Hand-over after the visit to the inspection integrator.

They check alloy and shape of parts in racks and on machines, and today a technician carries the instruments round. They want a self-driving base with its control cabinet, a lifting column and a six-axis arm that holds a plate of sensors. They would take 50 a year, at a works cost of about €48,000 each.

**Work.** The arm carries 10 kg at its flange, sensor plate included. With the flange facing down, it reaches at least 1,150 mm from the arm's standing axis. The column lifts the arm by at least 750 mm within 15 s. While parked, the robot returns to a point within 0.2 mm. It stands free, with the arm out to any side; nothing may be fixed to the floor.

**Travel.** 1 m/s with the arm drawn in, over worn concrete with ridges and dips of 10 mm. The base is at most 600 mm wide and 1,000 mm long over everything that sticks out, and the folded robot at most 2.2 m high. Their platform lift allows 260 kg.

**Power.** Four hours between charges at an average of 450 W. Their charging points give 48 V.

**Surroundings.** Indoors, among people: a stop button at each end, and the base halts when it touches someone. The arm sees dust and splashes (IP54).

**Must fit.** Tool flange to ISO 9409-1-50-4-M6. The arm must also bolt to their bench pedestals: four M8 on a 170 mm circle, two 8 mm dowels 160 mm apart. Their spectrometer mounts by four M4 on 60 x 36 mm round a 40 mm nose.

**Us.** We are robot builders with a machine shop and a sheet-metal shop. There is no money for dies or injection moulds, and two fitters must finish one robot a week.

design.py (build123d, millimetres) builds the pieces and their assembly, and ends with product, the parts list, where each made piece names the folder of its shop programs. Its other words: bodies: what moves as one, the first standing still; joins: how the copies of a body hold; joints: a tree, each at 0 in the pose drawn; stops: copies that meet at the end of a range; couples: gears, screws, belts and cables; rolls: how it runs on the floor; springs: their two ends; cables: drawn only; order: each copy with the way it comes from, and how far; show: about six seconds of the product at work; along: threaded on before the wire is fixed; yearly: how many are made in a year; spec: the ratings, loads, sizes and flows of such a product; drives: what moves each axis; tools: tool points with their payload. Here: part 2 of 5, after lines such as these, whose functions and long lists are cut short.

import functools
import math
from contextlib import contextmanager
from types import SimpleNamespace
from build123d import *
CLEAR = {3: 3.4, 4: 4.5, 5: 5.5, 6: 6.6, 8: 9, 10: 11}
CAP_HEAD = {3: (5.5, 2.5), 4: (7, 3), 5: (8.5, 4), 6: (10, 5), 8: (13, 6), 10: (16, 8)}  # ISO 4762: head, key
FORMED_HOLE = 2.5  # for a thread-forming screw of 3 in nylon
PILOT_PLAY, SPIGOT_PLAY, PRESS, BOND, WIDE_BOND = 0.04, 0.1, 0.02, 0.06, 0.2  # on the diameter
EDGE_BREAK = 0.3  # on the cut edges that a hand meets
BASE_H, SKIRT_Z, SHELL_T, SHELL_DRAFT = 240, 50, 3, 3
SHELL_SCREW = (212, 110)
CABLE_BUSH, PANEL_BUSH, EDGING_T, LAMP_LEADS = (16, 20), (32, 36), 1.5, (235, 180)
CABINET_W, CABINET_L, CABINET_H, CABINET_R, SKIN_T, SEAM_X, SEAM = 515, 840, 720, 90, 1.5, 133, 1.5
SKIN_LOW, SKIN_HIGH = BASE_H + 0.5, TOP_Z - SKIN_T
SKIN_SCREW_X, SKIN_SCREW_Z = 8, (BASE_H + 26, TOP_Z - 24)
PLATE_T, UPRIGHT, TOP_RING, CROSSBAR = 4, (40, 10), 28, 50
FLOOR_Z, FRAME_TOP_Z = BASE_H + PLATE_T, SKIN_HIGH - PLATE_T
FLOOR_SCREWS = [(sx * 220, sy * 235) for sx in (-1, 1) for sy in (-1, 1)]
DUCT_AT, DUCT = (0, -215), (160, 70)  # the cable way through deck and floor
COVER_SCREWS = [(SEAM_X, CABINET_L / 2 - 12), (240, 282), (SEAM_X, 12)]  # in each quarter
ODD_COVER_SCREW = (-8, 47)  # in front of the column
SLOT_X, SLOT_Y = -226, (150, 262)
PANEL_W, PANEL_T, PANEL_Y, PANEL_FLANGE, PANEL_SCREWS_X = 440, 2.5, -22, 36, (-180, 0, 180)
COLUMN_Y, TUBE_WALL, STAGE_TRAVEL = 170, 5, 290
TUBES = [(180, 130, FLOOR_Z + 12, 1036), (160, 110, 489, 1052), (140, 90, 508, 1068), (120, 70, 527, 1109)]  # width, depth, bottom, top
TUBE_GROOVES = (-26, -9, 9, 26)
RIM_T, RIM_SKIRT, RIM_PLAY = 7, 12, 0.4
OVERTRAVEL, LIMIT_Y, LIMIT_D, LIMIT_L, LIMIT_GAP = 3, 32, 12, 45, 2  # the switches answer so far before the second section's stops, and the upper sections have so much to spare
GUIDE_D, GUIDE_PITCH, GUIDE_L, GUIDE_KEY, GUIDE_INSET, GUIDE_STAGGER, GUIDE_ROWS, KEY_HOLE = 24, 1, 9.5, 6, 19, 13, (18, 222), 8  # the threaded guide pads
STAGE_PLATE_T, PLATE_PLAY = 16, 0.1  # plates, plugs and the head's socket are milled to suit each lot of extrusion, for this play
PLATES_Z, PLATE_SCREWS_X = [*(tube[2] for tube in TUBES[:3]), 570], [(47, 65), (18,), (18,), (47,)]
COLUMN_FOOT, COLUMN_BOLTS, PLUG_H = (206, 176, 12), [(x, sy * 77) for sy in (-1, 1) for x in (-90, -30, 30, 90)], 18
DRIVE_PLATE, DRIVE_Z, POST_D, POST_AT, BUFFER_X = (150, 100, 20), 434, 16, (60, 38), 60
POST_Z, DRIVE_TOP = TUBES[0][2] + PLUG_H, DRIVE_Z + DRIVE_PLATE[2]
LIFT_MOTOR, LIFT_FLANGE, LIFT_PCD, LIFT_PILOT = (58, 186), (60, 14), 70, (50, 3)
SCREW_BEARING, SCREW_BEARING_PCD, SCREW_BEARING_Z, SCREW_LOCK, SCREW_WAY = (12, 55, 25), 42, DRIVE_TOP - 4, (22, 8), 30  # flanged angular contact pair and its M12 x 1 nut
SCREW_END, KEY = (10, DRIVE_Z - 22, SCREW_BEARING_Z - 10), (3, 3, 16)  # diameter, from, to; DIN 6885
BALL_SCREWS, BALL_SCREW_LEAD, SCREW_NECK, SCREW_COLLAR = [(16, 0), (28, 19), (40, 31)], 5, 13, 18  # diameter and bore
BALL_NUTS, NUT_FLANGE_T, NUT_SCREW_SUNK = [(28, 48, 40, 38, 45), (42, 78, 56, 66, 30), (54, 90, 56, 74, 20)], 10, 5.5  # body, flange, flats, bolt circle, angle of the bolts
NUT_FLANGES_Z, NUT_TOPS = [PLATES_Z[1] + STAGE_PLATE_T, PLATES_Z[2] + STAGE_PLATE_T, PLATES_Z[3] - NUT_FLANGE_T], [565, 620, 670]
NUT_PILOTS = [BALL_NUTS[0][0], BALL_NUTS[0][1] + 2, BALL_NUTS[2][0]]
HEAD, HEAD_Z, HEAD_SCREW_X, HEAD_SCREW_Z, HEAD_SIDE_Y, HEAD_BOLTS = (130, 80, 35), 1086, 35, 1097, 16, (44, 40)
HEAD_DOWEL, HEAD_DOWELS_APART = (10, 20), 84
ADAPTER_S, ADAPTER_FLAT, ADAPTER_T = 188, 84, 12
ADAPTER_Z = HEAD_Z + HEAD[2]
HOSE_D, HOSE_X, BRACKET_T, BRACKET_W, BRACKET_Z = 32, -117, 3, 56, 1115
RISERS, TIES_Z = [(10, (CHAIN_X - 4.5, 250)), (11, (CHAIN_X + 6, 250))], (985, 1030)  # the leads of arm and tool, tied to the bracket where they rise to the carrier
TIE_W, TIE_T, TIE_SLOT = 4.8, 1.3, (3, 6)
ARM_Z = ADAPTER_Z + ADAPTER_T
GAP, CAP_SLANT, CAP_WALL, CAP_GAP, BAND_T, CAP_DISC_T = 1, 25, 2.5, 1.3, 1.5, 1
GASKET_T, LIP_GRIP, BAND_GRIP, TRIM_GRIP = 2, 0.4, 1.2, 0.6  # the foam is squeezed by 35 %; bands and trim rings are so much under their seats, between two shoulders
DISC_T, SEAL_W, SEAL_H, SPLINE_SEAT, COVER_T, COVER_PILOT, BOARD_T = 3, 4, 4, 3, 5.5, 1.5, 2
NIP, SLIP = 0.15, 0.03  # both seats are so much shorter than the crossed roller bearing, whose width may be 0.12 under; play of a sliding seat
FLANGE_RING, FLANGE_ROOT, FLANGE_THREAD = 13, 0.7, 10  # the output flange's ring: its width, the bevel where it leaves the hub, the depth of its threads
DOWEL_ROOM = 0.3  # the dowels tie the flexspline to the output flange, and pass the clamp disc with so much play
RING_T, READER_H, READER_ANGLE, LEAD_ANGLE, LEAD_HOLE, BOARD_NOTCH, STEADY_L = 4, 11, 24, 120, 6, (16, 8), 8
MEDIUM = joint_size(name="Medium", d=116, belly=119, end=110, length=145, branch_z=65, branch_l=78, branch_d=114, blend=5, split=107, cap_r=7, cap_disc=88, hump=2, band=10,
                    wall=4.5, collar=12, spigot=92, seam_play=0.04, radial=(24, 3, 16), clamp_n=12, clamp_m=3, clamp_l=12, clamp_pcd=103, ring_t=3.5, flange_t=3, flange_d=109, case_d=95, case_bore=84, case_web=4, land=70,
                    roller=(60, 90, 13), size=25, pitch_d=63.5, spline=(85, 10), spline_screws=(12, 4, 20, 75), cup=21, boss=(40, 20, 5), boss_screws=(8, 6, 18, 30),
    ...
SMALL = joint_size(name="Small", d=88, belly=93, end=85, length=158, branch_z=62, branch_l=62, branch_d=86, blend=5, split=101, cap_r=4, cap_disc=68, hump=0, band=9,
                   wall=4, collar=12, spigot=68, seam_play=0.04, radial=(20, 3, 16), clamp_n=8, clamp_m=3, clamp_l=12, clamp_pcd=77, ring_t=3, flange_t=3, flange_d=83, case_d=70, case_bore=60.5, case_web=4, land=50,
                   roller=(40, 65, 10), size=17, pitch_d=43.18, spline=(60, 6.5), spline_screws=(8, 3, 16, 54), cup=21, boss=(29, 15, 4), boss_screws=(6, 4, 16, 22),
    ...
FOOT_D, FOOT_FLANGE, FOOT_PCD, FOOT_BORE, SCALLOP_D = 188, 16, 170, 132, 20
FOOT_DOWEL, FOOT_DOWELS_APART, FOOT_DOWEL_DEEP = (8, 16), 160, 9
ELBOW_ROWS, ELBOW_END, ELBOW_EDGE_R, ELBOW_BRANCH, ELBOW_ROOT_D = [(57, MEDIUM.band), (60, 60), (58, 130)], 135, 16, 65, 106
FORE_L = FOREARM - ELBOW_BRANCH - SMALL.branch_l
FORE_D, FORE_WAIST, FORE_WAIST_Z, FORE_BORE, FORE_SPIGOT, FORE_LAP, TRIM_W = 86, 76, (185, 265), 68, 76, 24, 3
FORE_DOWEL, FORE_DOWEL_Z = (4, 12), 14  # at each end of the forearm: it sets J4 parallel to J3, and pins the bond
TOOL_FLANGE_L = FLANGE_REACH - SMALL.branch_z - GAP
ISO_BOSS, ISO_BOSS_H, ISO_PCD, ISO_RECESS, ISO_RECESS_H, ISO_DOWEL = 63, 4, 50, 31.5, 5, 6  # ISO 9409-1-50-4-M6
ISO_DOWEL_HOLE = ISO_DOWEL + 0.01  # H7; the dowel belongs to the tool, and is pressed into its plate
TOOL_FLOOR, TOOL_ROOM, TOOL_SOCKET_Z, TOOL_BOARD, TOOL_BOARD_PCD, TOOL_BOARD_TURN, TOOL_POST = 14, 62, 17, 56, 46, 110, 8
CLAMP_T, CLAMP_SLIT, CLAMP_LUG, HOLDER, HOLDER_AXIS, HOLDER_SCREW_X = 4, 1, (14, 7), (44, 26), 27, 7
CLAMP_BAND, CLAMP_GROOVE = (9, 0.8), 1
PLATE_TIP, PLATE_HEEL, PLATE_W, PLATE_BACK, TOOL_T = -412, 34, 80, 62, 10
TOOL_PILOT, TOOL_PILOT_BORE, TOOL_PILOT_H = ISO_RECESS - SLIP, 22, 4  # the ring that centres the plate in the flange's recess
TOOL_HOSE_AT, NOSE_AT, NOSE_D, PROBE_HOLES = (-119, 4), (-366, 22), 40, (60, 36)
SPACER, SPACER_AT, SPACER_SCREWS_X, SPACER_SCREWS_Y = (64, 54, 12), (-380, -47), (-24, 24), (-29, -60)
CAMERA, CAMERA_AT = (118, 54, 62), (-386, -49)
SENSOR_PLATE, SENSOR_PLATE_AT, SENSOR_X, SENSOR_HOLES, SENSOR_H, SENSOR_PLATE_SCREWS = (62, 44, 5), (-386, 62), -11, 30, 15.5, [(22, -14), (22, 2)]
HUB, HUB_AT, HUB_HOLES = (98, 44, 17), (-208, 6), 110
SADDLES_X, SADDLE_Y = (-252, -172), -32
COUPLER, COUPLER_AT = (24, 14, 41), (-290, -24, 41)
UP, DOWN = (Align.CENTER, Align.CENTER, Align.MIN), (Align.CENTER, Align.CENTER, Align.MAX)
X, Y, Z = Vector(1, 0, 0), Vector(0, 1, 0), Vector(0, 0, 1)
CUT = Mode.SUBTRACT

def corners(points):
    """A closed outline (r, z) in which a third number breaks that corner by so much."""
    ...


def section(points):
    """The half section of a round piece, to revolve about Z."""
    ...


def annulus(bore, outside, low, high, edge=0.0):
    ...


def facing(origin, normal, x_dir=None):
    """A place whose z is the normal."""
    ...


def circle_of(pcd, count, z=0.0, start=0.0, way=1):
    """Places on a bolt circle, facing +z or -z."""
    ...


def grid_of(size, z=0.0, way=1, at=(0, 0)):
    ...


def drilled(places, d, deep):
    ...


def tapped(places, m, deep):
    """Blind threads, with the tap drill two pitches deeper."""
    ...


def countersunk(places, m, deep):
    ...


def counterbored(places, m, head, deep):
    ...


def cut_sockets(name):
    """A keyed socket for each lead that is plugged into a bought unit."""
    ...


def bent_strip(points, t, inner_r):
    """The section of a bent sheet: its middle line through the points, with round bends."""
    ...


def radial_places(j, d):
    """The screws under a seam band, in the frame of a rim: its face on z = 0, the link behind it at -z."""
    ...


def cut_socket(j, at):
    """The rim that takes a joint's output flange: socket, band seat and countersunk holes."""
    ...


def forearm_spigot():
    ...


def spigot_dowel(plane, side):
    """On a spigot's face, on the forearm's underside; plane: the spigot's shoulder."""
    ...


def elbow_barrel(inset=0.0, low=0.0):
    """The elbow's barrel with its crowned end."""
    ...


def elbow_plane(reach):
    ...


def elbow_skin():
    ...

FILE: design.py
def elbow_room():
    with BuildPart() as room:
        add(elbow_barrel(MEDIUM.wall, -10))
        with Locations(elbow_plane(0)):
            Cylinder(SMALL.spigot / 2 - 4, ELBOW_BRANCH + FORE_LAP + 10, align=UP)
    return room.part


def make_elbow():
    with BuildPart() as elbow:
        add(elbow_skin())
        with Locations(elbow_plane(ELBOW_BRANCH)):
            add(Solid.revolve(forearm_spigot(), 360, Axis.Z))
        add(elbow_room(), mode=CUT)
        cut_socket(MEDIUM, Rot(180, 0, 0))
        drilled([spigot_dowel(elbow_plane(ELBOW_BRANCH), 1)], FORE_DOWEL[0] - PRESS, 9)
    return elbow.part


def forearm_profile():
    end, seat, socket = FORE_D / 2, FORE_D / 2 - 1.3, (FORE_SPIGOT - BOND + WIDE_BOND) / 2
    near = [(FORE_BORE / 2, FORE_LAP + 1), (socket, FORE_LAP + 1), (socket, 0, 0.5), (seat, 0), (seat, TRIM_W), (end, TRIM_W), (end, FORE_LAP)]
    return [*near, (FORE_WAIST / 2, FORE_WAIST_Z[0]), (FORE_WAIST / 2, FORE_WAIST_Z[1]), *((r, FORE_L - z, *edge) for r, z, *edge in reversed(near))]


def forearm_dowels():
    return [facing((0, FORE_D / 2, z), Y) for z in (FORE_DOWEL_Z, FORE_L - FORE_DOWEL_Z)]


def make_forearm():
    with BuildPart() as forearm:
        revolve(section(forearm_profile()), Axis.Z)
        drilled(forearm_dowels(), FORE_DOWEL[0] + PRESS, 6)
    return forearm.part


def tool_flange_profile():
    """The tool face lies on z = 0, the rim above it."""
    j, top = SMALL, TOOL_FLANGE_L
    return [(0, ISO_RECESS_H), (ISO_RECESS / 2, ISO_RECESS_H), (ISO_RECESS / 2, 0, 0.5), (ISO_BOSS / 2, 0, 0.5), (ISO_BOSS / 2, ISO_BOSS_H), (j.d / 2, ISO_BOSS_H, 1), (j.d / 2, top - j.band), (j.branch_d / 2 - 1, top - j.band),
            (j.branch_d / 2 - 1, top), (j.spigot / 2, top, 0.5), (j.spigot / 2, top - j.socket), (TOOL_ROOM / 2, top - j.socket), (TOOL_ROOM / 2, TOOL_FLOOR), (0, TOOL_FLOOR)]


def make_tool_flange():
    with BuildPart() as flange:
        revolve(section(tool_flange_profile()), Axis.Z)
        countersunk([Pos(0, 0, TOOL_FLANGE_L) * place for place in radial_places(SMALL, SMALL.branch_d - 2)], 3, 9)
        tapped(circle_of(ISO_PCD, 4, 0, 45, -1), 6, 9.5)
        drilled(circle_of(ISO_PCD, 1, 0, 270, -1), ISO_DOWEL_HOLE, 9)
        tapped(circle_of(TOOL_BOARD_PCD, 2, TOOL_FLOOR, TOOL_BOARD_TURN), 3, 7)
        drilled([facing((-SMALL.d / 2, 0, TOOL_SOCKET_Z + 1), -X)], 8, (SMALL.d - TOOL_ROOM) / 2 + 1)
    return flange.part


# ================================================================ arm: the drive cartridge
def output_flange_profile(j):
    """A cone of 45 degrees ties the ring to the hub."""
    r, front, tube, pilot = (j.spigot - j.seam_play) / 2, -GAP - j.socket, (j.tube[0] + BOND) / 2, (j.boss[1] - PILOT_PLAY) / 2
    return [(tube, -3, 0.5), (r - FLANGE_RING - j.band, -3), (r - FLANGE_RING, front), (r, front, 0.5), (r, -0.5, 0.3), (j.land / 2, -0.5, FLANGE_ROOT), (j.land / 2, j.roller_z, 0.5), (j.roller[0] / 2, j.roller_z),
            (j.roller[0] / 2, j.disc_z - NIP, 0.5), (pilot, j.disc_z - NIP), (pilot, j.boss_z + j.boss[2] - 1, 0.3), (tube, j.boss_z + j.boss[2] - 1, 0.3)]


def dowel_places(j, z):
    """Between the flexspline's screws; they carry what friction leaves of the peak torque."""
    count, *_, pcd = j.boss_screws
    return circle_of(pcd, j.dowels[0], z, 180 / count)


def ring_places(j, z):
    """The screws that hold the clamp disc down next to the bearing, against the tilting moment."""
    return circle_of(j.ring_screws[3], j.ring_screws[0], z) if j.ring_screws else []


def make_output_flange(j):
    count, m, length, pcd = j.boss_screws
    with BuildPart() as flange:
        revolve(section(output_flange_profile(j)), Axis.Z)
        tapped([Pos(0, 0, -GAP) * place for place in radial_places(j, j.spigot - j.seam_play)], j.radial[1], FLANGE_THREAD)
        tapped(circle_of(pcd, count, j.disc_z), m, length - j.boss[2] - DISC_T + 2)
        drilled(dowel_places(j, j.disc_z), j.dowels[1] - PRESS, j.dowels[2] - j.boss[2] - DISC_T + 1.5)
        if j.ring_screws:
            tapped(ring_places(j, j.disc_z), j.ring_screws[1], j.ring_screws[2] - DISC_T + 1.5)
    return flange.part


def clamp_ring_profile(j):
    boss, seal, free = j.clamp_pcd / 2 - CAP_HEAD[j.clamp_m][0] / 2 - 0.5, j.land / 2 + SEAL_H, (j.roller[0] + j.roller[1]) / 4 + 1.5
    return [(j.land / 2 + 0.5, 0.5 + SEAL_W), (seal, 0.5 + SEAL_W), (seal, 0.5, 0.3), (boss, 0.5, 0.3), (boss, j.ring_z), (j.flange_d / 2, j.ring_z, 0.3), (j.flange_d / 2, j.roller_z, 0.3),
            (free, j.roller_z), (free, j.roller_z - 0.5), (j.land / 2 + 0.5, j.roller_z - 0.5)]


def make_clamp_ring(j):
    with BuildPart() as ring:
        revolve(section(clamp_ring_profile(j)), Axis.Z)
        drilled(circle_of(j.clamp_pcd, j.clamp_n, j.roller_z), CLEAR[j.clamp_m], j.ring_t + 0.1)
    return ring.part


def make_lip_seal(j):
    a, b = j.land / 2, j.land / 2 + SEAL_H
    with BuildPart() as seal:
        revolve(section([(a + 0.6, 0.5), (b, 0.5), (b, 0.5 + SEAL_W), (b - 1, 0.5 + SEAL_W), (b - 1, 1.7), (a + 1.6, 1.7), (a + 1.2, SEAL_W), (a - LIP_GRIP, SEAL_W), (a - LIP_GRIP, SEAL_W - 0.8)]), Axis.Z)
    return seal.part


def make_roller_ring(j, outer):
    """A ring of the crossed roller bearing; the rollers run in its vee and are drawn with the inner one"""
    bore, outside, width = j.roller
    mid, vee = (bore + outside) / 4, 0.28 * width
    with BuildPart() as ring:
        if outer:
            revolve(section([(mid + 0.6, 0), (outside / 2, 0, 0.6), (outside / 2, width, 0.6), (mid + 0.6, width), (mid + 0.6, width / 2 + vee - 0.55), (mid + vee + 0.05, width / 2), (mid + 0.6, width / 2 - vee + 0.55)]), Axis.Z)
        else:
            revolve(section([(bore / 2, 0, 0.6), (mid - 0.6, 0), (mid - 0.6, width / 2 - vee + 0.6), (mid, width / 2 - vee), (mid + vee, width / 2), (mid, width / 2 + vee), (mid - 0.6, width / 2 + vee - 0.6), (mid - 0.6, width), (bore / 2, width, 0.6)]), Axis.Z)
    return ring.part


def make_clamp_disc(j):
    count, m, _, pcd = j.boss_screws
    with BuildPart() as disc:
        with BuildSketch():
            Circle(j.land / 2)
            Circle(j.boss[1] / 2 + 0.15, mode=CUT)
        extrude(amount=DISC_T)
        drilled(circle_of(pcd, count, DISC_T), CLEAR[m], DISC_T)
        drilled(dowel_places(j, DISC_T), j.dowels[1] + DOWEL_ROOM, DISC_T)
        if j.ring_screws:
            countersunk(ring_places(j, DISC_T), j.ring_screws[1], DISC_T)
    return disc.part


def gear_case_profile(j):
    body, neck, cup, seat, end = (j.case_d - SPIGOT_PLAY) / 2, j.spline[0] / 2 + 3, j.pitch_d / 2 + 1.2, j.spline[0] / 2 + 0.01, j.spline_z + SPLINE_SEAT
    return [(cup, j.spline_z - j.case_web), (j.case_bore / 2, j.spline_z - j.case_web), (j.case_bore / 2, j.disc_z), (j.roller[1] / 2, j.disc_z), (j.roller[1] / 2, j.roller_z + NIP, 0.5), (j.flange_d / 2, j.roller_z + NIP, 0.3),
            (j.flange_d / 2, j.collar_z, 0.3), (body, j.collar_z), (body, j.disc_z + 4, 1), (neck, j.disc_z + 4), (neck, end, 0.3), (seat, end, 0.3), (seat, j.spline_z), (cup, j.spline_z)]


def make_gear_case(j):
    count, m, _, pcd = j.spline_screws
    with BuildPart() as case:
        revolve(section(gear_case_profile(j)), Axis.Z)
        drilled(circle_of(j.clamp_pcd, j.clamp_n, j.roller_z, way=-1), CLEAR[j.clamp_m], j.flange_t + 0.1)
        drilled(circle_of(pcd, count, j.spline_z), CLEAR[m], j.case_web + 0.1)
    return case.part


def make_circular_spline(j):
    count, m, _, pcd = j.spline_screws
    with BuildPart() as ring:
        revolve(annulus(1.002 * j.pitch_d, j.spline[0], j.spline_z, j.wall_z, 0.6), Axis.Z)  # its teeth are drawn as a smooth face
        drilled(circle_of(pcd, count, j.wall_z), CLEAR[m], j.spline[1])
    return ring.part


def make_flexspline(j):
    count, m, _, pcd = j.boss_screws
    r, t, low, (boss, bore, thick) = 0.4985 * j.pitch_d, 0.015 * j.pitch_d, j.boss_z, j.boss
    with BuildPart() as cup:
        revolve(section([(bore / 2, low), (boss / 2, low), (boss / 2, low + 1), (r - 0.3, low + 1, 2.5), (r - 0.3, j.spline_z - 1), (r, j.spline_z), (r, j.wall_z), (r - t, j.wall_z), (r - t, low + 1 + t, 2),
                         (boss / 2, low + 1 + t), (boss / 2, low + thick), (bore / 2, low + thick)]), Axis.Z)
        drilled(circle_of(pcd, count, low + thick), CLEAR[m], thick)
        drilled(dowel_places(j, low + thick), j.dowels[1], thick)
    return cup.part


def add_flat(j, low, high):
    """Makes a hub's bore a D, to the motor shaft's flat."""
    with BuildSketch(Plane.XY.offset(low)) as segment:
        Circle(j.nose / 2 + 0.5)
        split(bisect_by=Plane.YZ.offset(j.nose / 2 - j.flat + SLIP))
    extrude(segment.sketch, high - low)


def make_wave_generator(j):
    r, mid, ball, top = 0.4825 * j.pitch_d, 0.41 * j.pitch_d, 0.07 * j.pitch_d, j.wall_z - 0.3
    with BuildPart() as plug:
        revolve(annulus(j.nose, 2 * r, j.spline_z, top, 0.4), Axis.Z)
        revolve(annulus(2 * mid - 0.8 * ball, 2 * mid + 0.8 * ball, top - 0.6 * ball, top + 1), Axis.Z, mode=CUT)  # between the races of its thin bearing
        revolve(annulus(j.nose + 6, 2 * mid - 2.4 * ball, j.spline_z - 1, j.spline_z + j.spline[1] / 3), Axis.Z, mode=CUT)
        add_flat(j, j.spline_z, top)
    return plug.part


def motor_housing_profile(j):
    foot, body, seat, front = j.spline[0] / 2 + 3, j.stator / 2 + 6, j.spline[0] / 2 + 0.01, j.wall_z - SPLINE_SEAT
    free, lip, race, stator = j.pitch_d / 2 + 1.2, j.ball[1] / 2 - 1.3, (j.ball[1] + SLIP) / 2, (j.stator + BOND) / 2
    return [(lip, j.wall_z + 1), (free, j.wall_z + 1), (free, j.wall_z), (seat, j.wall_z), (seat, front, 0.3), (foot, front, 0.3), (foot, j.wall_z + j.foot_t, 0.5), (body, j.wall_z + j.foot_t), (body, j.cover_z, 0.3),
            (stator, j.cover_z, 0.5), (stator, j.stack_z), (j.stator / 2 - j.rim + 1, j.stack_z), (j.stator / 2 - j.rim + 1, j.floor_z), (race, j.floor_z, 0.3), (race, j.ball_z), (lip, j.ball_z)]


def lead_place(j):
    """Where the stator's leads leave the motor housing."""
    return Rot(0, 0, LEAD_ANGLE) * facing((j.stator / 2 + 6, 0, j.cover_z - 5.5), X, Z)


def make_motor_housing(j):
    count, m, length, pcd = j.spline_screws
    with BuildPart() as housing:
        revolve(section(motor_housing_profile(j)), Axis.Z)
        tapped(circle_of(pcd, count, j.wall_z, way=-1), m, length - j.case_web - j.spline[1] + 1.5)
        tapped(circle_of(j.post_pcd, 3, j.cover_z, 60), 3, 7)
        drilled([lead_place(j)], LEAD_HOLE, 7)
    return housing.part


def make_stator(j):
    low, high, outer, inner = j.stack_z, j.stack_z + j.stack, j.stator / 2 - j.rim, j.air / 2 + 1.3
    with BuildPart() as stator:
        revolve(section([(j.air / 2, low), (inner, low), (inner, low - j.coil, 1), (outer, low - j.coil, 1), (outer, low), (j.stator / 2, low), (j.stator / 2, high), (outer, high),
                         (outer, high + j.coil, 1), (inner, high + j.coil, 1), (inner, high), (j.air / 2, high)]), Axis.Z)
        with Locations((0, 0, low - j.coil), (0, 0, high + j.coil)):
            with PolarLocations((outer + inner) / 2, 18, start_angle=10):
                Box(outer - inner + 2, 1, 1.5 * j.coil, mode=CUT)  # between the coils
    return stator.part


def make_rotor(j):
    r = j.air / 2 - 0.6
    with BuildPart() as rotor:
        with BuildSketch(Plane.XY.offset(j.stack_z - 2)):
            Circle(r)
            Circle(j.rotor_bore / 2, mode=CUT)
            with PolarLocations(r, 20, start_angle=9):
                Rectangle(r - j.rotor_bore / 2, 0.6, mode=CUT)  # between the magnets
        extrude(amount=j.stack + 4)
    return rotor.part


def motor_shaft_profile(j, stock=0.0):
    """stock: what the lathe leaves on the ground seats."""
    nose, journal, seat = (j.nose - SLIP) / 2 + stock, (j.ball[0] + 0.01) / 2 + stock, (j.rotor_bore - 0.03) / 2
    shoulder, collar, bore = j.ball[0] / 2 + 1.3, j.rotor_bore / 2 + 1.5, j.shaft_bore / 2
    return [(bore, j.nose_z, 0.3), (nose, j.nose_z, 0.3 + stock), (nose, j.wall_z - 0.3), (journal, j.wall_z - 0.3), (journal, j.floor_z), (shoulder, j.floor_z), (shoulder, j.stack_z - 4), (collar, j.stack_z - 4, 0.3),
            (collar, j.stack_z - 2), (seat, j.stack_z - 2), (seat, j.rear_ball_z - 1, 0.5), (shoulder, j.rear_ball_z - 1), (shoulder, j.rear_ball_z), (journal, j.rear_ball_z), (journal, j.brake_z + 1), (nose, j.brake_z + 1),
            (nose, j.shaft_end, 0.3 + stock), (bore, j.shaft_end, 0.3)]


def shaft_flats(j):
    """Each from its shoulder to the shaft's end: the wave generator's and the brake's."""
    return [(j.wall_z - 0.3, j.nose_z), (j.brake_z + 1, j.shaft_end)]


def make_motor_shaft(j):
    with BuildPart() as shaft:
        revolve(section(motor_shaft_profile(j)), Axis.Z)
        revolve(annulus(j.clip[0], j.nose + 1, j.spline_z - j.clip[1], j.spline_z), Axis.Z, mode=CUT)  # DIN 471
        for shoulder, end in shaft_flats(j):
            with Locations((j.nose / 2, 0, (shoulder + end) / 2)):
                Box(2 * j.flat, j.nose, abs(end - shoulder), mode=CUT)
    return shaft.part


def motor_cover_profile(j):
    """The rear bearing slides in its seat, and a wave washer behind it preloads both."""
    pilot, lip, race, seat_z = (j.stator + BOND - PILOT_PLAY) / 2, j.wave[0] / 2, (j.ball[1] + SLIP) / 2, j.rear_ball_z + j.ball[2] + j.wave[2]
    return [(lip, seat_z), (race, seat_z), (race, j.rear_ball_z, 0.3), (j.ball[1] / 2 + 3, j.rear_ball_z, 0.3), (j.ball[1] / 2 + 3, j.cover_z - COVER_PILOT), (pilot, j.cover_z - COVER_PILOT, 0.3),
            (pilot, j.cover_z), (j.stator / 2 + 6, j.cover_z), (j.stator / 2 + 6, j.brake_z, 0.3), (lip, j.brake_z)]


def make_motor_cover(j):
    with BuildPart() as cover:
        revolve(section(motor_cover_profile(j)), Axis.Z)
        drilled(circle_of(j.post_pcd, 3, j.brake_z, 60), CLEAR[3], COVER_T + COVER_PILOT)
        drilled(circle_of(j.brake_pcd, 3, j.brake_z), 3, COVER_T + COVER_PILOT + 0.1)
    return cover.part


def centre_tube_profile(j):
    return [(j.tube[1] / 2, -3, 0.3), (j.tube[0] / 2, -3, 0.3), (j.tube[0] / 2, j.tube_end, 0.3), (j.tube[1] / 2, j.tube_end, 0.3)]


def make_centre_tube(j):
    with BuildPart() as tube:
        revolve(section(centre_tube_profile(j)), Axis.Z)
    return tube.part


def reader_places(j, z):
    return [Rot(0, 0, 180 + side * READER_ANGLE) * Pos(j.reader_r, 0, z) for side in (-1, 1)]

def make_brake(j):
    """Coil, springs, armature and counter plate of the spring-applied brake."""
    bore, disc = j.nose / 2 + 2.5, j.brake_pcd / 2 - 4
    with BuildPart() as brake:
        revolve(section([(bore, j.brake_z), (j.brake[0] / 2, j.brake_z), (j.brake[0] / 2, j.encoder_z, 0.5), (bore, j.encoder_z), (bore, j.brake_z + 4.2), (disc + 0.5, j.brake_z + 4.2), (disc + 0.5, j.brake_z + 1.8), (bore, j.brake_z + 1.8)]), Axis.Z)
        counterbored(circle_of(j.brake_pcd, 3, j.encoder_z), 3, j.brake[1] - j.brake[2] + 4.5, j.brake[1])
        drilled(reader_places(j, j.encoder_z), 3, 6)
    return brake.part


def make_brake_disc(j):
    hub, disc = j.nose / 2 + 2, j.brake_pcd / 2 - 4
    with BuildPart() as rotor:
        revolve(section([(j.nose / 2, j.brake_z + 1), (hub, j.brake_z + 1), (hub, j.brake_z + 2), (disc, j.brake_z + 2), (disc, j.brake_z + 4), (hub, j.brake_z + 4), (hub, j.encoder_z + 1), (j.nose / 2, j.encoder_z + 1)]), Axis.Z)
        add_flat(j, j.brake_z + 1, j.encoder_z + 1)
    return rotor.part


def make_encoder_ring(j, output):
    low = j.encoder_z + 1 + (RING_T + 1) * output
    with BuildPart() as ring:
        revolve(annulus((j.tube[0] if output else j.nose) + BOND, j.encoder, low, low + RING_T, 0.3), Axis.Z)
    return ring.part


def make_reader(j):
    with BuildPart() as reader:
        revolve(annulus(j.encoder + 1, 2 * j.reader_r + 9, j.encoder_z, j.encoder_z + READER_H, 0.5).rotate(Axis.Z, 180 - READER_ANGLE - 14), Axis.Z, 2 * READER_ANGLE + 28)
        counterbored(reader_places(j, j.encoder_z + READER_H), 3, 3.5, READER_H)
    return reader.part


def make_drive_board(j):
    with BuildPart() as board:
        with BuildSketch():
            Circle(j.board / 2)
            Circle(j.tube[1] / 2 + 1, mode=CUT)
            with PolarLocations(j.board / 2, 2, angular_range=2 * LEAD_ANGLE):
                RectangleRounded(2 * BOARD_NOTCH[1], BOARD_NOTCH[0], 2, mode=CUT)
            with PolarLocations(j.post_pcd / 2, 3, start_angle=60):
                Circle(1.6, mode=CUT)
        extrude(amount=BOARD_T)
    return board.part


def make_tool_board():
    with BuildPart() as board:
        with BuildSketch():
            Circle(TOOL_BOARD / 2)
            with PolarLocations(TOOL_BOARD_PCD / 2, 2, start_angle=TOOL_BOARD_TURN):
                Circle(1.6, mode=CUT)
        extrude(amount=BOARD_T)
    return board.part


# ================================================================ hose and its clamps
def holder_screws(size, out):
    """The two screws that hold a hose holder on a clamp's pad, from inside."""
    return [Rot(0, size[3], 0) * facing((x, size[0] / 2 + out, 0), -Y) for x in (-HOLDER_SCREW_X, HOLDER_SCREW_X)]


def make_half_clamp(size, holder):
    """Half of a band round an arm tube, on the +y side; holder: with the pad for a hose holder."""
    bore, width = size[:2]
    with BuildPart() as half:
        Cylinder(bore / 2 + CLAMP_T, width)
        revolve(annulus(bore + 2 * (CLAMP_T - CLAMP_GROOVE), bore + 3 * CLAMP_T, -CLAMP_BAND[0] / 2 - 0.3, CLAMP_BAND[0] / 2 + 0.3), Axis.Z, mode=CUT)
        Box(bore + 2 * CLAMP_T + 2 * CLAMP_LUG[0], CLAMP_SLIT + 2 * CLAMP_LUG[1], width)
        if holder:
            Box(HOLDER[1] + 4, bore + 2 * CLAMP_T + 4, width)
        Cylinder(bore / 2, width, mode=CUT)
        split(bisect_by=Plane.XZ.offset(-CLAMP_SLIT / 2), keep=Keep.BOTTOM)
        drilled(clamp_screws(size), CLEAR[4], CLAMP_LUG[1])
        if holder:
            drilled(holder_screws(size, -3), 7.5, 3)
            countersunk(holder_screws(size, 0), 3, CLAMP_T + 3)
    return half.part


def make_clamp_band(size):
    """The steel clip that lies in a strap's groove and takes the pull of its screws."""
    (width, t), r, ear = CLAMP_BAND, size[0] / 2 + CLAMP_T - CLAMP_GROOVE, CLAMP_SLIT / 2 + CLAMP_LUG[1]
    with BuildPart() as band:
        with BuildSketch():
            for grow, mode in ((t, Mode.ADD), (0, CUT)):
                Circle(r + grow, mode=mode)
                Rectangle(size[0] + 2 * CLAMP_T + 2 * CLAMP_LUG[0], 2 * (ear + grow), mode=mode)
            split(bisect_by=Plane.XZ, keep=Keep.BOTTOM)
        extrude(amount=width / 2, both=True)
        drilled([at * Pos(0, 0, t) for at in clamp_screws(size)], CLEAR[4], t)
    return band.part


def clamp_screws(size):
    return [facing((side * (size[0] / 2 + CLAMP_T + CLAMP_LUG[0] / 2), CLAMP_SLIT / 2 + CLAMP_LUG[1], 0), Y) for side in (-1, 1)]


def make_hose_holder():
    """Stands on y = 0; the hose runs along z."""
    with BuildPart() as holder:
        with BuildSketch():
            with Locations((0, HOLDER_AXIS)):
                Circle(HOLDER[0] / 2)
            Polygon((-HOLDER[1] / 2 - 2, 0), (HOLDER[1] / 2 + 2, 0), (HOLDER[0] / 2 - 1, HOLDER_AXIS - 6), (1 - HOLDER[0] / 2, HOLDER_AXIS - 6), align=None)
            with Locations((0, HOLDER_AXIS)):
                Circle(HOSE_D / 2 + 2, mode=CUT)
        extrude(amount=HOLDER[1] / 2, both=True)
        drilled([facing((x, 0, 0), -Y) for x in (-HOLDER_SCREW_X, HOLDER_SCREW_X)], FORMED_HOLE, 8)
    return holder.part


def make_hose_fitting():
    """Straight conduit fitting, M32 x 1.5, with the clip that holds the hose; its insert grips the leads and is not drawn"""
    with BuildPart() as fitting:
        revolve(section([(13, -11), (16, -11, 0.8), (16, 0), (19, 0), (19, 10), (20, 11), (20, 36, 1), (HOSE_D / 2 + 0.5, 36), (HOSE_D / 2 + 0.5, 8), (13, 8)]), Axis.Z)
        with Locations((0, -20, 22)):
            Box(14, 4, 12)
    return fitting.part


def make_socket(d, thread_l, collar, spout):
    """A round panel socket: thread at -z, a hexagon, and the threaded spout for its plug."""
    with BuildPart() as socket:
        with BuildSketch():
            RegularPolygon(collar / 2, 6, major_radius=False)
        extrude(amount=0.2 * d)
        Cylinder(d / 2, thread_l, align=DOWN)
        Cylinder(d / 2, spout, align=UP)
    return socket.part


def make_plug(d, outside, length):
    """A round cable plug with its coupling nut; z = 0 is its mouth."""
    with BuildPart() as plug:
        revolve(section([(d / 2, 0), (outside / 2, 0, 0.6), (outside / 2, 0.35 * length, 0.6), (0.42 * outside, 0.35 * length), (0.42 * outside, 0.75 * length), (0.3 * outside, length), (0, length), (0, 0.4 * d), (d / 2, 0.4 * d)]), Axis.Z)
    return plug.part


# ================================================================ tool
def probe_holes(z, way):
    return grid_of(PROBE_HOLES, z, way, NOSE_AT)


def spacer_holes(row, z):
    return [facing((SPACER_AT[0] + x, SPACER_SCREWS_Y[row], z), -Z, X) for x in SPACER_SCREWS_X]


def hub_holes(z):
    return [Pos(HUB_AT[0] + side * HUB_HOLES / 2, HUB_AT[1], z) for side in (-1, 1)]


def make_tool_plate():
    half, wide_to = PLATE_W / 2, NOSE_AT[0] + 50
    with BuildPart() as plate:
        with BuildSketch() as outline:
            Polygon((PLATE_TIP, -half), (PLATE_HEEL - 22, -half), (PLATE_HEEL, 22 - half), (PLATE_HEEL, half - 22), (PLATE_HEEL - 22, half), (wide_to + 40, half), (wide_to, PLATE_BACK), (PLATE_TIP, PLATE_BACK), align=None)
            fillet(outline.vertices().filter_by(lambda v: v.X == wide_to + 40), 20)
            with Locations(NOSE_AT):
                Circle(NOSE_D / 2 + 1, mode=CUT)
            with Locations(TOOL_HOSE_AT):
                Circle(HOSE_D / 2, mode=CUT)  # M32 x 1.5
        extrude(amount=-TOOL_T)
        drilled(circle_of(ISO_PCD, 4, 0, 45), CLEAR[6], TOOL_T)
        drilled(circle_of(ISO_PCD, 1, 0, 270), ISO_DOWEL - PRESS, TOOL_T)
        drilled([Pos(0, 0, 0)], TOOL_PILOT - PRESS, TOOL_PILOT_H)
        drilled(probe_holes(0, 1), CLEAR[4], TOOL_T)
        drilled(spacer_holes(0, -TOOL_T), CLEAR[5], TOOL_T)
        drilled([*hub_holes(0), *(Pos(x, SADDLE_Y, 0) for x in SADDLES_X)], 4, TOOL_T)
    return plate.part


def tool_pilot_profile():
    return [(TOOL_PILOT_BORE / 2, -TOOL_PILOT_H, 0.3), (TOOL_PILOT / 2, -TOOL_PILOT_H, 0.5), (TOOL_PILOT / 2, TOOL_PILOT_H, 0.5), (TOOL_PILOT_BORE / 2, TOOL_PILOT_H, 0.3)]


def make_tool_pilot():
    with BuildPart() as pilot:
        revolve(section(tool_pilot_profile()), Axis.Z)
    return pilot.part


def make_camera_spacer():
    with BuildPart() as spacer:
        with BuildSketch():
            with Locations(SPACER_AT):
                RectangleRounded(*SPACER[:2], 3)
        extrude(amount=SPACER[2])
        drilled(spacer_holes(0, 0), 5, SPACER[2])
        counterbored(spacer_holes(1, 0), 5, 5.5, SPACER[2])
    return spacer.part


def sensor_place():
    """The sensor plate on the camera's front: x as the tool's, y up, z toward the viewer."""
    return facing((SENSOR_PLATE_AT[0], CAMERA_AT[1] - CAMERA[1] / 2, SENSOR_PLATE_AT[1]), -Y, X)


def camera_plugs():
    return [Pos(CAMERA_AT[0] + x, CAMERA_AT[1] + y, SPACER[2] + CAMERA[2]) for x, y in ((40, -12), (49, 10))]


def make_camera():
    with BuildPart() as camera:
        with Locations((*CAMERA_AT, SPACER[2])):
            Box(*CAMERA, align=UP)
        chamfer(camera.edges().filter_by(Axis.Z), 4)
        with Locations(*[(CAMERA_AT[0] + x, CAMERA_AT[1] - CAMERA[1] / 2, SPACER[2]) for x in (-50, 50)]):
            Box(1, 1.6, CAMERA[2], align=UP, mode=CUT)  # seams of its end caps
        with Locations(*camera_plugs()):
            Cylinder(6, 9, align=UP)  # M12 sockets
        with Locations((CAMERA_AT[0] - 42, CAMERA_AT[1], SPACER[2])):
            Cylinder(12, 4, mode=CUT)  # window, looking down
        drilled(spacer_holes(1, SPACER[2]), 5, 8)
        drilled([sensor_place() * Pos(*at) for at in SENSOR_PLATE_SCREWS], 3, 7)
    return camera.part


def sensor_holes(z):
    return [Pos(SENSOR_X + side * SENSOR_HOLES / 2, side * SENSOR_HOLES / 2, z) for side in (-1, 1)]


def make_sensor_plate():
    with BuildPart() as plate:
        with BuildSketch():
            RectangleRounded(*SENSOR_PLATE[:2], 4)
        extrude(amount=SENSOR_PLATE[2])
        drilled([Pos(*at, SENSOR_PLATE[2]) for at in SENSOR_PLATE_SCREWS], CLEAR[3], SENSOR_PLATE[2])
        drilled(sensor_holes(SENSOR_PLATE[2]), 3, SENSOR_PLATE[2])
    return plate.part


def make_range_sensor():
    with BuildPart() as sensor:
        with BuildSketch():
            with Locations((SENSOR_X, 0)):
                RectangleRounded(40, 40, 6)
        extrude(amount=SENSOR_H)
        with BuildSketch(Plane.XY.offset(SENSOR_H)):
            with Locations((SENSOR_X - 2, 3)):
                RegularPolygon(16, 6)
        extrude(amount=12)
        with Locations((SENSOR_X - 2, 3, SENSOR_H + 12)):
            Cylinder(7, 3, align=UP)
        drilled(sensor_holes(SENSOR_H), CLEAR[3], SENSOR_H)
    return sensor.part


def make_probe():
    body = [(0, 0, 84, 66, 12), (0, 70, 88, 70, 16), (0, 104, 84, 66, 20), (5, 124, 62, 52, 20), (13, 132, 36, 40, 12)]  # shift, height, width, depth, radius
    grip = [(13, 126, 27, 34, 9), (17, 180, 29, 36, 9), (22, 214, 28, 34, 9), (23, 229, 24, 28, 8)]
    with BuildPart() as probe:
        for rows in (body, grip):
            for shift, z, width, depth, r in rows:
                with BuildSketch(Plane.XY.offset(z)):
                    with Locations((NOSE_AT[0] + shift, NOSE_AT[1])):
                        RectangleRounded(width, depth, r)
            loft(ruled=True)
        with BuildSketch(Plane.XZ.offset(-NOSE_AT[1] + 4)):  # battery lid at the end of the grip
            with Locations((NOSE_AT[0] + 17, 206)):
                Polygon((-7, -21), (6, -20), (17, -4), (18, 20), (-6, 20), (-18, 0), align=None)
        extrude(amount=22)
        with Locations((*NOSE_AT, 0)):
            Cylinder(NOSE_D / 2, 33, align=DOWN)
        fillet(probe.faces().sort_by(Axis.Z)[0].edges(), 6)
        drilled([facing((NOSE_AT[0] + x, NOSE_AT[1] - 26, 213), -Y) for x in (9, 27)], 4, 3)
        drilled([facing((NOSE_AT[0] + x, NOSE_AT[1] - 34, 110), -Y) for x in (-24, 8)], 8, 7)
        drilled([facing((*NOSE_AT, -33), -Z)], 20, 2)
        drilled(probe_holes(0, -1), 4, 9)
    return probe.part


def make_hub():
    with BuildPart() as hub:
        with Locations((*HUB_AT, 0)):
            Box(*HUB, align=UP)
            fillet(hub.faces().sort_by(Axis.Z)[-1].edges(), 2)
            Box(HUB_HOLES + 12, 16, 2, align=UP)
        with Locations((HUB_AT[0] - 24, HUB_AT[1], HUB[2]), (HUB_AT[0] + 7, HUB_AT[1], HUB[2])):
            Box(10, 14, 19, align=UP)  # its two plugs
        drilled(hub_holes(2), CLEAR[4], 2)
    return hub.part


def make_lead_coupler():
    with BuildPart() as coupler:
        Box(*COUPLER, align=UP)
        fillet(coupler.edges(), 2)
    return coupler.part


def make_saddle():
    with BuildPart() as saddle:
        Box(16, 10, 7, align=UP)
        with Locations((0, 0, 2)):
            Box(9, 10, 5, align=UP, mode=CUT)
        drilled([Pos(0, 0, 2)], CLEAR[4], 2)
    return saddle.part


# ================================================================ column; each piece on the column's axis, at its height
def tube_outline(k):
    width, depth = TUBES[k][:2]
    notch = [(x + dx, dy) for x in TUBE_GROOVES for dx, dy in ((-1.2, 0), (0, 0.7), (1.2, 0))]
    side = [(-width / 2, -depth / 2, 2), *((x, dy - depth / 2) for x, dy in notch), (width / 2, -depth / 2, 2)]
    return corners([*side, *((-x, -y, *edge) for x, y, *edge in side)])


def stage_screws(k, inset=0.0):
    """The screws that hold a tube on its plate, facing outward."""
    z = PLATES_Z[k] + (PLUG_H if k == 0 else STAGE_PLATE_T) / 2
    return [facing((sx * x, side * (TUBES[k][1] / 2 - inset), z), Y * side) for side in (-1, 1) for sx in (-1, 1) for x in PLATE_SCREWS_X[k]]


def pad_places(k, on=None):
    """The guide pads of a tube; on: where they lie behind the faces of an outer one."""
    (width, depth, *_), x, low = TUBES[k if on is None else on], TUBES[k][0] / 2 - GUIDE_INSET, TUBES[k][2]
    y = GUIDE_STAGGER * (-1) ** k  # so that a side pad doesn't run over the next tube's
    return [place for z in GUIDE_ROWS for side in (-1, 1) for place in (*(facing((sx * x, side * depth / 2, low + z), Y * side) for sx in (-1, 1)), facing((side * width / 2, y, low + z), X * side))]


def key_holes(k):
    """With the column down, a key reaches the rear and left pads of every inner tube through these; the others are set to a gauge beforehand."""
    return [at for inner in range(k + 1, len(TUBES)) for at in pad_places(inner, k) if at.z_axis.direction.dot(Y - X) > 0]


def rim_screws(k, inset=0.0):
    width, depth, _, top = TUBES[k]
    return [facing((side * (width / 2 - inset), y, top - RIM_SKIRT / 2), X * side) for side in (-1, 1) for y in (-25, 25)]


def head_screws(inset=0.0):
    """Front and back; then the two on the left, which also hold the hose bracket."""
    faces = [facing((x, side * (HEAD[1] / 2 - inset), HEAD_SCREW_Z), Y * side) for side in (-1, 1) for x in (-HEAD_SCREW_X, HEAD_SCREW_X)]
    return faces, [facing((inset - HEAD[0] / 2, y, HEAD_SCREW_Z), -X) for y in (-HEAD_SIDE_Y, HEAD_SIDE_Y)]


def column_lead_place():
    """Where the motor's leads enter the column."""
    return facing((TUBES[0][0] / 2, 0, TUBES[0][2] + 60), X)


def limit_places():
    """Two inductive switches watch the lower edge of the second section."""
    return [facing((TUBES[0][0] / 2, LIMIT_Y, TUBES[1][2] + z), X) for z in (OVERTRAVEL, STAGE_TRAVEL - OVERTRAVEL)]


LIMIT_IN = (TUBES[0][0] - TUBES[1][0]) / 2 - LIMIT_GAP


def make_limit_switch():
    """z = 0 is the outer face of the tube that it is screwed into."""
    with BuildPart() as switch:
        revolve(section([(0, -LIMIT_IN), (LIMIT_D / 2, -LIMIT_IN, 0.5), (LIMIT_D / 2, LIMIT_L - LIMIT_IN - 6), (4, LIMIT_L - LIMIT_IN - 6), (3, LIMIT_L - LIMIT_IN), (0, LIMIT_L - LIMIT_IN)]), Axis.Z)
    return switch.part


def make_tube(k):
    width, depth, low, top = TUBES[k]
    with BuildPart() as tube:
        with BuildSketch(Plane.XY.offset(low)):
            Polygon(*tube_outline(k), align=None)
            Rectangle(width - 2 * TUBE_WALL, depth - 2 * TUBE_WALL, mode=CUT)
        extrude(amount=top - low)
        countersunk(stage_screws(k), 6, TUBE_WALL)
        if k:
            drilled(pad_places(k), GUIDE_D, TUBE_WALL)  # M24 x 1
        else:
            drilled([column_lead_place()], CABLE_BUSH[1], TUBE_WALL)
            drilled(limit_places(), LIMIT_D, TUBE_WALL)  # M12 x 1
        if k < 3:
            drilled(rim_screws(k), 3, TUBE_WALL)
            drilled(key_holes(k), KEY_HOLE, TUBE_WALL)
        else:
            drilled(sum(head_screws((HEAD[0] - width) / 2), []), CLEAR[6], TUBE_WALL)
    return tube.part


def make_rim(k):
    width, depth, _, top = TUBES[k]
    with BuildPart() as rim:
        with BuildSketch(Plane.XY.offset(top)):
            RectangleRounded(width, depth, 3)
        extrude(amount=RIM_T)
        chamfer(rim.faces().sort_by(Axis.Z)[-1].edges(), 1.5)
        with Locations((0, 0, top)):
            Box(width - 2 * TUBE_WALL - 0.3, depth - 2 * TUBE_WALL - 0.3, RIM_SKIRT, align=DOWN)
            Box(TUBES[k + 1][0] + 2 * RIM_PLAY, TUBES[k + 1][1] + 2 * RIM_PLAY, 3 * RIM_SKIRT, mode=CUT)
        drilled(rim_screws(k, TUBE_WALL + 0.1), 3.2, TUBE_WALL)  # for the tips of the screws that pin it
    return rim.part


def guide_pad_profile():
    """z = 0 is the face of the tube that it is screwed into."""
    gap = (TUBES[0][0] - TUBES[1][0]) / 2 - TUBE_WALL
    return [(GUIDE_KEY / 2, gap - GUIDE_L), (GUIDE_D / 2, gap - GUIDE_L, 0.6), (GUIDE_D / 2, gap, 0.8), (GUIDE_KEY / 2, gap)]


def make_guide_pad():
    """Screwed out until it bears on the next tube, so that the guide has no play whatever the extrusions measure; threadlocker for plastics keeps the setting."""
    with BuildPart() as pad:
        revolve(section(guide_pad_profile()), Axis.Z)
        with BuildSketch():
            RegularPolygon(GUIDE_KEY / 2 + 0.05, 6, major_radius=False)
        extrude(amount=GUIDE_L, both=True, mode=CUT)
    return pad.part


def plate_size(k):
    return TUBES[k][0] - 2 * TUBE_WALL - 2 * PLATE_PLAY, TUBES[k][1] - 2 * TUBE_WALL - 2 * PLATE_PLAY


def post_places(z, way=1):
    return grid_of((2 * POST_AT[0], 2 * POST_AT[1]), z, way)


def make_column_foot():
    with BuildPart() as foot:
        with BuildSketch(Plane.XY.offset(FLOOR_Z)):
            RectangleRounded(*COLUMN_FOOT[:2], 8)
        extrude(amount=COLUMN_FOOT[2])
        with BuildSketch(Plane.XY.offset(TUBES[0][2])):
            RectangleRounded(*plate_size(0), 3)
        extrude(amount=PLUG_H)
        with BuildSketch(Plane.XY.offset(FLOOR_Z)):
            RectangleRounded(90, 84, 12)
        extrude(amount=COLUMN_FOOT[2] + PLUG_H, mode=CUT)
        drilled([Pos(*at, TUBES[0][2]) for at in COLUMN_BOLTS], CLEAR[8], COLUMN_FOOT[2])
        counterbored(post_places(FLOOR_Z, -1), 8, 15, COLUMN_FOOT[2] + PLUG_H)
        tapped(stage_screws(0, TUBE_WALL + PLATE_PLAY), 6, 12.5)
    return foot.part


def make_post():
    with BuildPart() as post:
        with BuildSketch():
            Circle(POST_D / 2)
        extrude(amount=DRIVE_Z - POST_Z)
        tapped([facing((0, 0, 0), -Z), Pos(0, 0, DRIVE_Z - POST_Z)], 8, 18)
    return post.part


def screw_bearing_bolts(z):
    return circle_of(SCREW_BEARING_PCD, 3, z, 90)


def make_drive_plate():
    with BuildPart() as plate:
        with BuildSketch(Plane.XY.offset(DRIVE_Z)):
            RectangleRounded(*DRIVE_PLATE[:2], 8)
            Circle(SCREW_WAY / 2, mode=CUT)
        extrude(amount=DRIVE_PLATE[2])
        drilled([Pos(0, 0, DRIVE_TOP)], SCREW_BEARING[1] + SLIP, DRIVE_TOP - SCREW_BEARING_Z)
        drilled([facing((0, 0, DRIVE_Z), -Z)], LIFT_PILOT[0] + 0.05, LIFT_PILOT[1] + 0.5)
        drilled(post_places(DRIVE_TOP), CLEAR[8], DRIVE_PLATE[2])
        tapped(circle_of(LIFT_PCD, 4, DRIVE_Z, way=-1), 5, 13)
        drilled([*screw_bearing_bolts(DRIVE_TOP), Pos(-BUFFER_X, 0, DRIVE_TOP), Pos(BUFFER_X, 0, DRIVE_TOP)], 6, DRIVE_PLATE[2])
    return plate.part


def nut_screws(k, z, way):
    """The four screws between ball nut k and its plate."""
    *_, pcd, angle = BALL_NUTS[k]
    return [*circle_of(pcd, 2, z, angle, way), *circle_of(pcd, 2, z, -angle, way)]


def make_stage_plate(k):
    """It ties section k + 1 to its ball nut. The lower two hang under their flanges; the last, which bears the arm, stands on its own."""
    low = PLATES_Z[k]
    with BuildPart() as plate:
        with BuildSketch(Plane.XY.offset(low)):
            RectangleRounded(*plate_size(k), 3)
            Circle(NUT_PILOTS[k - 1] / 2 + 0.05, mode=CUT)
        extrude(amount=STAGE_PLATE_T)
        if k == 2:
            counterbored(nut_screws(k - 1, low, -1), 5, NUT_SCREW_SUNK, STAGE_PLATE_T)
        else:
            drilled(nut_screws(k - 1, low, -1), CLEAR[5], STAGE_PLATE_T)
        tapped(stage_screws(k, TUBE_WALL + PLATE_PLAY), 6, 12.5)
    return plate.part


def make_buffer():
    with BuildPart() as buffer:
        revolve(section([(0, -10), (3, -10, 0.5), (3, 0), (10, 0), (10, TUBES[1][2] - DRIVE_TOP, 1.5), (0, TUBES[1][2] - DRIVE_TOP)]), Axis.Z)
    return buffer.part


def make_lift_motor():
    (d, length), (side, thick) = LIFT_MOTOR, LIFT_FLANGE
    with BuildPart() as motor:
        with BuildSketch(Plane.XY.offset(DRIVE_Z)):
            RectangleRounded(side, side, 5, rotation=45)
        extrude(amount=-thick)
        with Locations((0, 0, DRIVE_Z)):
            Cylinder(d / 2, length, align=DOWN)
            Cylinder(LIFT_PILOT[0] / 2, LIFT_PILOT[1], align=UP)
        drilled([Pos(0, 0, DRIVE_Z + LIFT_PILOT[1])], 25.1, 38)
        drilled(circle_of(LIFT_PCD, 4, DRIVE_Z), CLEAR[5], thick)
        cut_sockets("Lift gearmotor")
    return motor.part


def make_lift_motor_shaft():
    """The gearbox's hollow, keyed output; it slides on the screw's end and takes only the torque."""
    with BuildPart() as shaft:
        revolve(annulus(SCREW_END[0] + SLIP, 25, DRIVE_Z - 34.9, DRIVE_Z + 2), Axis.Z)
        with Locations((SCREW_END[0] / 2, 0, DRIVE_Z)):
            Box(2.8, KEY[1], 80, mode=CUT)
    return shaft.part


KEY_AT = Pos(SCREW_END[0] / 2 - 0.3, 0, SCREW_END[1] + 2 + KEY[2] / 2)


def make_key():
    with BuildPart() as key:
        Box(*KEY)
    return key.part


def make_screw_bearing(outer):
    """A ring of the screw's fixed bearing; the two rows of balls are not drawn"""
    (bore, outside, width), split_d = SCREW_BEARING, 25
    with BuildPart() as ring:
        revolve(annulus(*((split_d + 0.1, outside) if outer else (bore, split_d)), SCREW_BEARING_Z, SCREW_BEARING_Z + width, 0.5), Axis.Z)
        middle, play = SCREW_BEARING_Z + width / 2, 0.05 * outer
        revolve(annulus(split_d - 1, split_d + 4 + 2 * play, middle - 4 - play, middle + 4 + play), Axis.Z, mode=CUT if outer else Mode.ADD)  # the races
        if outer:
            drilled(screw_bearing_bolts(SCREW_BEARING_Z + width), 6.8, width)
    return ring.part


def make_screw_lock_nut():
    with BuildPart() as nut:
        revolve(annulus(SCREW_BEARING[0], SCREW_LOCK[0], 0, SCREW_LOCK[1], 0.5), Axis.Z)
        with PolarLocations(SCREW_LOCK[0] / 2, 4):
            Box(4, 3, 3 * SCREW_LOCK[1], mode=CUT)
    return nut.part


def track_top(k):
    """Where the balls of nut k end; above them lies the bearing of the next screw."""
    return NUT_TOPS[k] - SCREW_NECK * (k < 2)


def screw_journal(k, play=0.0):
    """The neck of hollow screw k, with the race on which it turns in the nut below."""
    r, top = BALL_SCREWS[k][0] / 2 - 2.5 + play, NUT_TOPS[k - 1]
    return [(r, top - SCREW_NECK + 1 - 10 * play), (r, top - 9 - play), (r + 1, top - 9 - play), (r + 1, top - 4 + play), (r, top - 4 + play), (r, top + 1 - 10 * play)]


def make_ball_screw(k):
    """The collar on top stops the nut, and is splined into the next screw. Ball tracks and splines are drawn smooth"""
    (d, bore), stop = BALL_SCREWS[k], track_top(k) + STAGE_TRAVEL + OVERTRAVEL * bool(k)
    collar, shoulder = BALL_SCREWS[k + 1][1] / 2 - 0.1 if k < 2 else d / 2 + 3, SCREW_BEARING_Z + SCREW_BEARING[2]
    if k:
        journal = screw_journal(k)
        low = [(bore / 2, journal[0][1]), *journal, (d / 2, journal[-1][1])]
    else:
        (end, start, step_z), seat = SCREW_END, SCREW_BEARING[0] / 2
        low = [(0, start), (end / 2, start, 0.5), (end / 2, step_z), (seat, step_z, 0.5), (seat, shoulder), (d / 2 + 1, shoulder), (d / 2 + 1, shoulder + 4), (d / 2, shoulder + 4)]
    with BuildPart() as screw:
        revolve(section([*low, (d / 2, stop), (collar, stop), (collar, stop + SCREW_COLLAR, 1), (bore / 2, stop + SCREW_COLLAR)]), Axis.Z)
        if not k:
            with Locations(KEY_AT):
                Box(*KEY, mode=CUT)
    return screw.part


def make_ball_nut(k):
    """With its safety nut, in a flanged sleeve that reaches down round the nut below."""
    (body, across, flats, *_), r, flange_z, top = BALL_NUTS[k], BALL_SCREWS[k][0] / 2 + 0.1, NUT_FLANGES_Z[k], NUT_TOPS[k]
    low = flange_z - 4 * (k < 2)
    skirt = [(BALL_NUTS[k - 1][0] / 2 + 0.5, z) for z in (low, NUT_TOPS[k - 1] + 5)] if k else []
    with BuildPart() as nut:
        with BuildSketch(Plane.XY.offset(flange_z)):
            Circle(across / 2)
            Rectangle(across, flats, mode=Mode.INTERSECT)
        extrude(amount=NUT_FLANGE_T)
        revolve(annulus(0, body, flange_z, top), Axis.Z)
        revolve(annulus(0, NUT_PILOTS[k], low, flange_z + 1), Axis.Z)
        revolve(section([(0, low), *skirt, (r, skirt[-1][1] if k else low), (r, track_top(k)), *(screw_journal(k + 1, 0.1) if k < 2 else []), (0, top)]), Axis.Z, mode=CUT)
        drilled(nut_screws(k, flange_z, -1), 5, NUT_FLANGE_T)
    return nut.part


def make_head():
    width, depth, _, top = TUBES[3]
    with BuildPart() as head:
        with BuildSketch(Plane.XY.offset(HEAD_Z)):
            RectangleRounded(*HEAD[:2], 3)
        extrude(amount=HEAD[2])
        with BuildSketch(Plane.XY.offset(HEAD_Z)):
            RectangleRounded(width + 2 * PLATE_PLAY, depth + 2 * PLATE_PLAY, 3.2)
        extrude(amount=top - HEAD_Z, mode=CUT)
        countersunk(head_screws()[0], 6, TUBE_WALL)
        drilled(head_screws()[1], CLEAR[6], TUBE_WALL)
        drilled(grid_of(HEAD_BOLTS, ADAPTER_Z), CLEAR[8], ADAPTER_Z - top + 0.1)
        drilled(circle_of(HEAD_DOWELS_APART, 2, ADAPTER_Z), HEAD_DOWEL[0] - PRESS, ADAPTER_Z - top + 0.1)
    return head.part


def make_head_plug():
    """Lies in the top of the fourth section, and takes the screws of head and adapter."""
    top = TUBES[3][3]
    with BuildPart() as plug:
        with BuildSketch(Plane.XY.offset(HEAD_Z)):
            RectangleRounded(*plate_size(3), 3)
        extrude(amount=top - HEAD_Z)
        drilled(grid_of(HEAD_BOLTS, top), 8, top - HEAD_Z)
        for places, deep in zip(head_screws((HEAD[0] - plate_size(3)[0]) / 2), (12, 11)):
            tapped(places, 6, deep)
    return plug.part


def make_cable_tie():
    """Through a slot in the carrier's bracket, and round both leads."""
    d, (x, y) = RISERS[1]
    reach = x - carrier_bracket_line()[1][0] + PANEL_T / 2
    with BuildPart() as tie:
        with BuildSketch():
            with Locations((x, y)):
                for grow, mode in ((TIE_T, Mode.ADD), (0, CUT)):
                    Circle(d / 2 + grow, mode=mode)
                    Rectangle(reach + grow, d + 2 * grow, align=(Align.MAX, Align.CENTER), mode=mode)
        extrude(amount=TIE_W)
    return tie.part


def make_adapter():
    a, b = ADAPTER_S / 2, ADAPTER_FLAT / 2
    with BuildPart() as adapter:
        with BuildSketch(Plane.XY.offset(ADAPTER_Z)):
            Polygon((a, -b), (a, b), (b, a), (-b, a), (-a, b), (-a, -b), (-b, -a), (b, -a), align=None)
        extrude(amount=ADAPTER_T)
        countersunk(grid_of(HEAD_BOLTS, ARM_Z), 8, ADAPTER_T)
        drilled(circle_of(FOOT_PCD, 4, ARM_Z, 45), 8, ADAPTER_T)
        drilled(circle_of(HEAD_DOWELS_APART, 2, ARM_Z), HEAD_DOWEL[0] + PRESS, ADAPTER_T)
        drilled(circle_of(FOOT_DOWELS_APART, 2, ARM_Z), FOOT_DOWEL[0] - PRESS, ADAPTER_T)
    return adapter.part


def hose_bracket_line():
    leg = -HEAD[0] / 2 - PANEL_T - BRACKET_T / 2
    return [(HOSE_X - 23, BRACKET_Z - BRACKET_T / 2), (leg, BRACKET_Z - BRACKET_T / 2), (leg, HEAD_Z + 2)]


def make_hose_bracket():
    with BuildPart() as bracket:
        extrude(Plane.XZ * bent_strip(hose_bracket_line(), BRACKET_T, BRACKET_T), BRACKET_W / 2, both=True)
        drilled([Pos(HOSE_X, 0, BRACKET_Z)], HOSE_D + 0.5, BRACKET_T)
        drilled(head_screws(-PANEL_T - BRACKET_T)[1], CLEAR[6], BRACKET_T)
    return bracket.part


# ================================================================ cabinet
def quarters(points):
    return [(sx * x, sy * y) for x, y in points for sx in (-1, 1) for sy in (-1, 1)]


def cabinet_outline(inset):
    with BuildSketch() as outline:
        RectangleRounded(CABINET_W - 2 * inset, CABINET_L - 2 * inset, CABINET_R - inset)
    return outline.sketch


def panel_screws(z):
    return [Pos(x, PANEL_Y + PANEL_FLANGE - 14, z) for x in PANEL_SCREWS_X]


def cover_screws():
    return [*quarters(COVER_SCREWS), ODD_COVER_SCREW]

def make_cabinet_floor():
    with BuildPart() as floor:
        with BuildSketch(Plane.XY.offset(BASE_H)):
            add(cabinet_outline(SKIN_T + 0.5))
            with Locations(DUCT_AT):
                RectangleRounded(*DUCT, 15, mode=CUT)
            with Locations(*((x, y + COLUMN_Y) for x, y in COLUMN_BOLTS)):
                Circle(CLEAR[8] / 2, mode=CUT)
            with Locations(*FLOOR_SCREWS):
                Circle(CLEAR[6] / 2, mode=CUT)
            with Locations(*panel_screws(0)):
                Circle(CLEAR[5] / 2, mode=CUT)
            with Locations(*quarters([SHELL_SCREW])):
                Circle(7, mode=CUT)  # the shells' screws come out through these
        extrude(amount=PLATE_T)
        chamfer([edge for face in floor.faces().filter_by(Plane.XY) for edge in face.outer_wire().edges()], EDGE_BREAK)
    return floor.part


def make_top_frame():
    with BuildPart() as frame:
        with BuildSketch(Plane.XY.offset(FRAME_TOP_Z)):
            add(cabinet_outline(SKIN_T + 0.5))
            with BuildSketch(mode=CUT) as windows:
                add(cabinet_outline(SKIN_T + TOP_RING))
                Rectangle(CABINET_W, CROSSBAR, mode=CUT)
                with Locations((ODD_COVER_SCREW[0], 0)):
                    Rectangle(30, ODD_COVER_SCREW[1] + 12, align=(Align.CENTER, Align.MIN), mode=CUT)
        extrude(amount=PLATE_T)
        drilled([Pos(*at, SKIN_HIGH) for at in cover_screws()], 3, PLATE_T)
        countersunk(panel_screws(SKIN_HIGH), 5, PLATE_T)
        drilled(carrier_screws(SKIN_HIGH), CLEAR[5], PLATE_T)
    return frame.part


def make_upright():
    """Flat bar; its outer face lies on y = 0."""
    with BuildPart() as upright:
        with BuildSketch(Plane.XY.offset(FLOOR_Z)):
            Rectangle(*UPRIGHT, align=(Align.CENTER, Align.MIN))
        extrude(amount=FRAME_TOP_Z - FLOOR_Z)
        drilled([facing((side * SKIN_SCREW_X, 0, z), -Y) for side in (-1, 1) for z in SKIN_SCREW_Z], 4, UPRIGHT[1])
    return upright.part


def make_edging(size, corner, sheet):
    """Edge trim round an opening; z = 0 is the sheet's underside."""
    with BuildPart() as edging:
        for lip, low, high in ((2, -EDGING_T, 0), (0, 0, sheet), (6, sheet, sheet + EDGING_T)):
            with BuildSketch(Plane.XY.offset(low)):
                RectangleRounded(size[0] + 2 * lip, size[1] + 2 * lip, corner + lip)
                RectangleRounded(size[0] - 2 * EDGING_T, size[1] - 2 * EDGING_T, corner - EDGING_T, mode=CUT)
            extrude(amount=high - low)
    return edging.part


SLOT = (-SLOT_X - TUBES[0][0] / 2 + 10, SLOT_Y[1] - SLOT_Y[0])


def make_slot_edging():
    """Along the three sides of the cable slot."""
    with BuildPart() as edging:
        add(make_edging(SLOT, 3, SKIN_T))
        split(bisect_by=Plane.YZ.offset(SLOT[0] / 2 - 14), keep=Keep.BOTTOM)
    return edging.part


def make_side_skin():
    with BuildPart() as skin:
        with BuildSketch(Plane.XY.offset(SKIN_LOW)):
            add(cabinet_outline(0))
            add(cabinet_outline(SKIN_T), mode=CUT)
            split(bisect_by=Plane.YZ.offset(SEAM_X + SEAM / 2))
        extrude(amount=SKIN_HIGH - SKIN_LOW)
        chamfer(skin.edges().filter_by(lambda edge: edge.length > 2 * SKIN_T), EDGE_BREAK)
        drilled([facing((SEAM_X + SKIN_SCREW_X, side * CABINET_L / 2, z), Y * side) for side in (-1, 1) for z in SKIN_SCREW_Z], CLEAR[4], SKIN_T)
    return skin.part
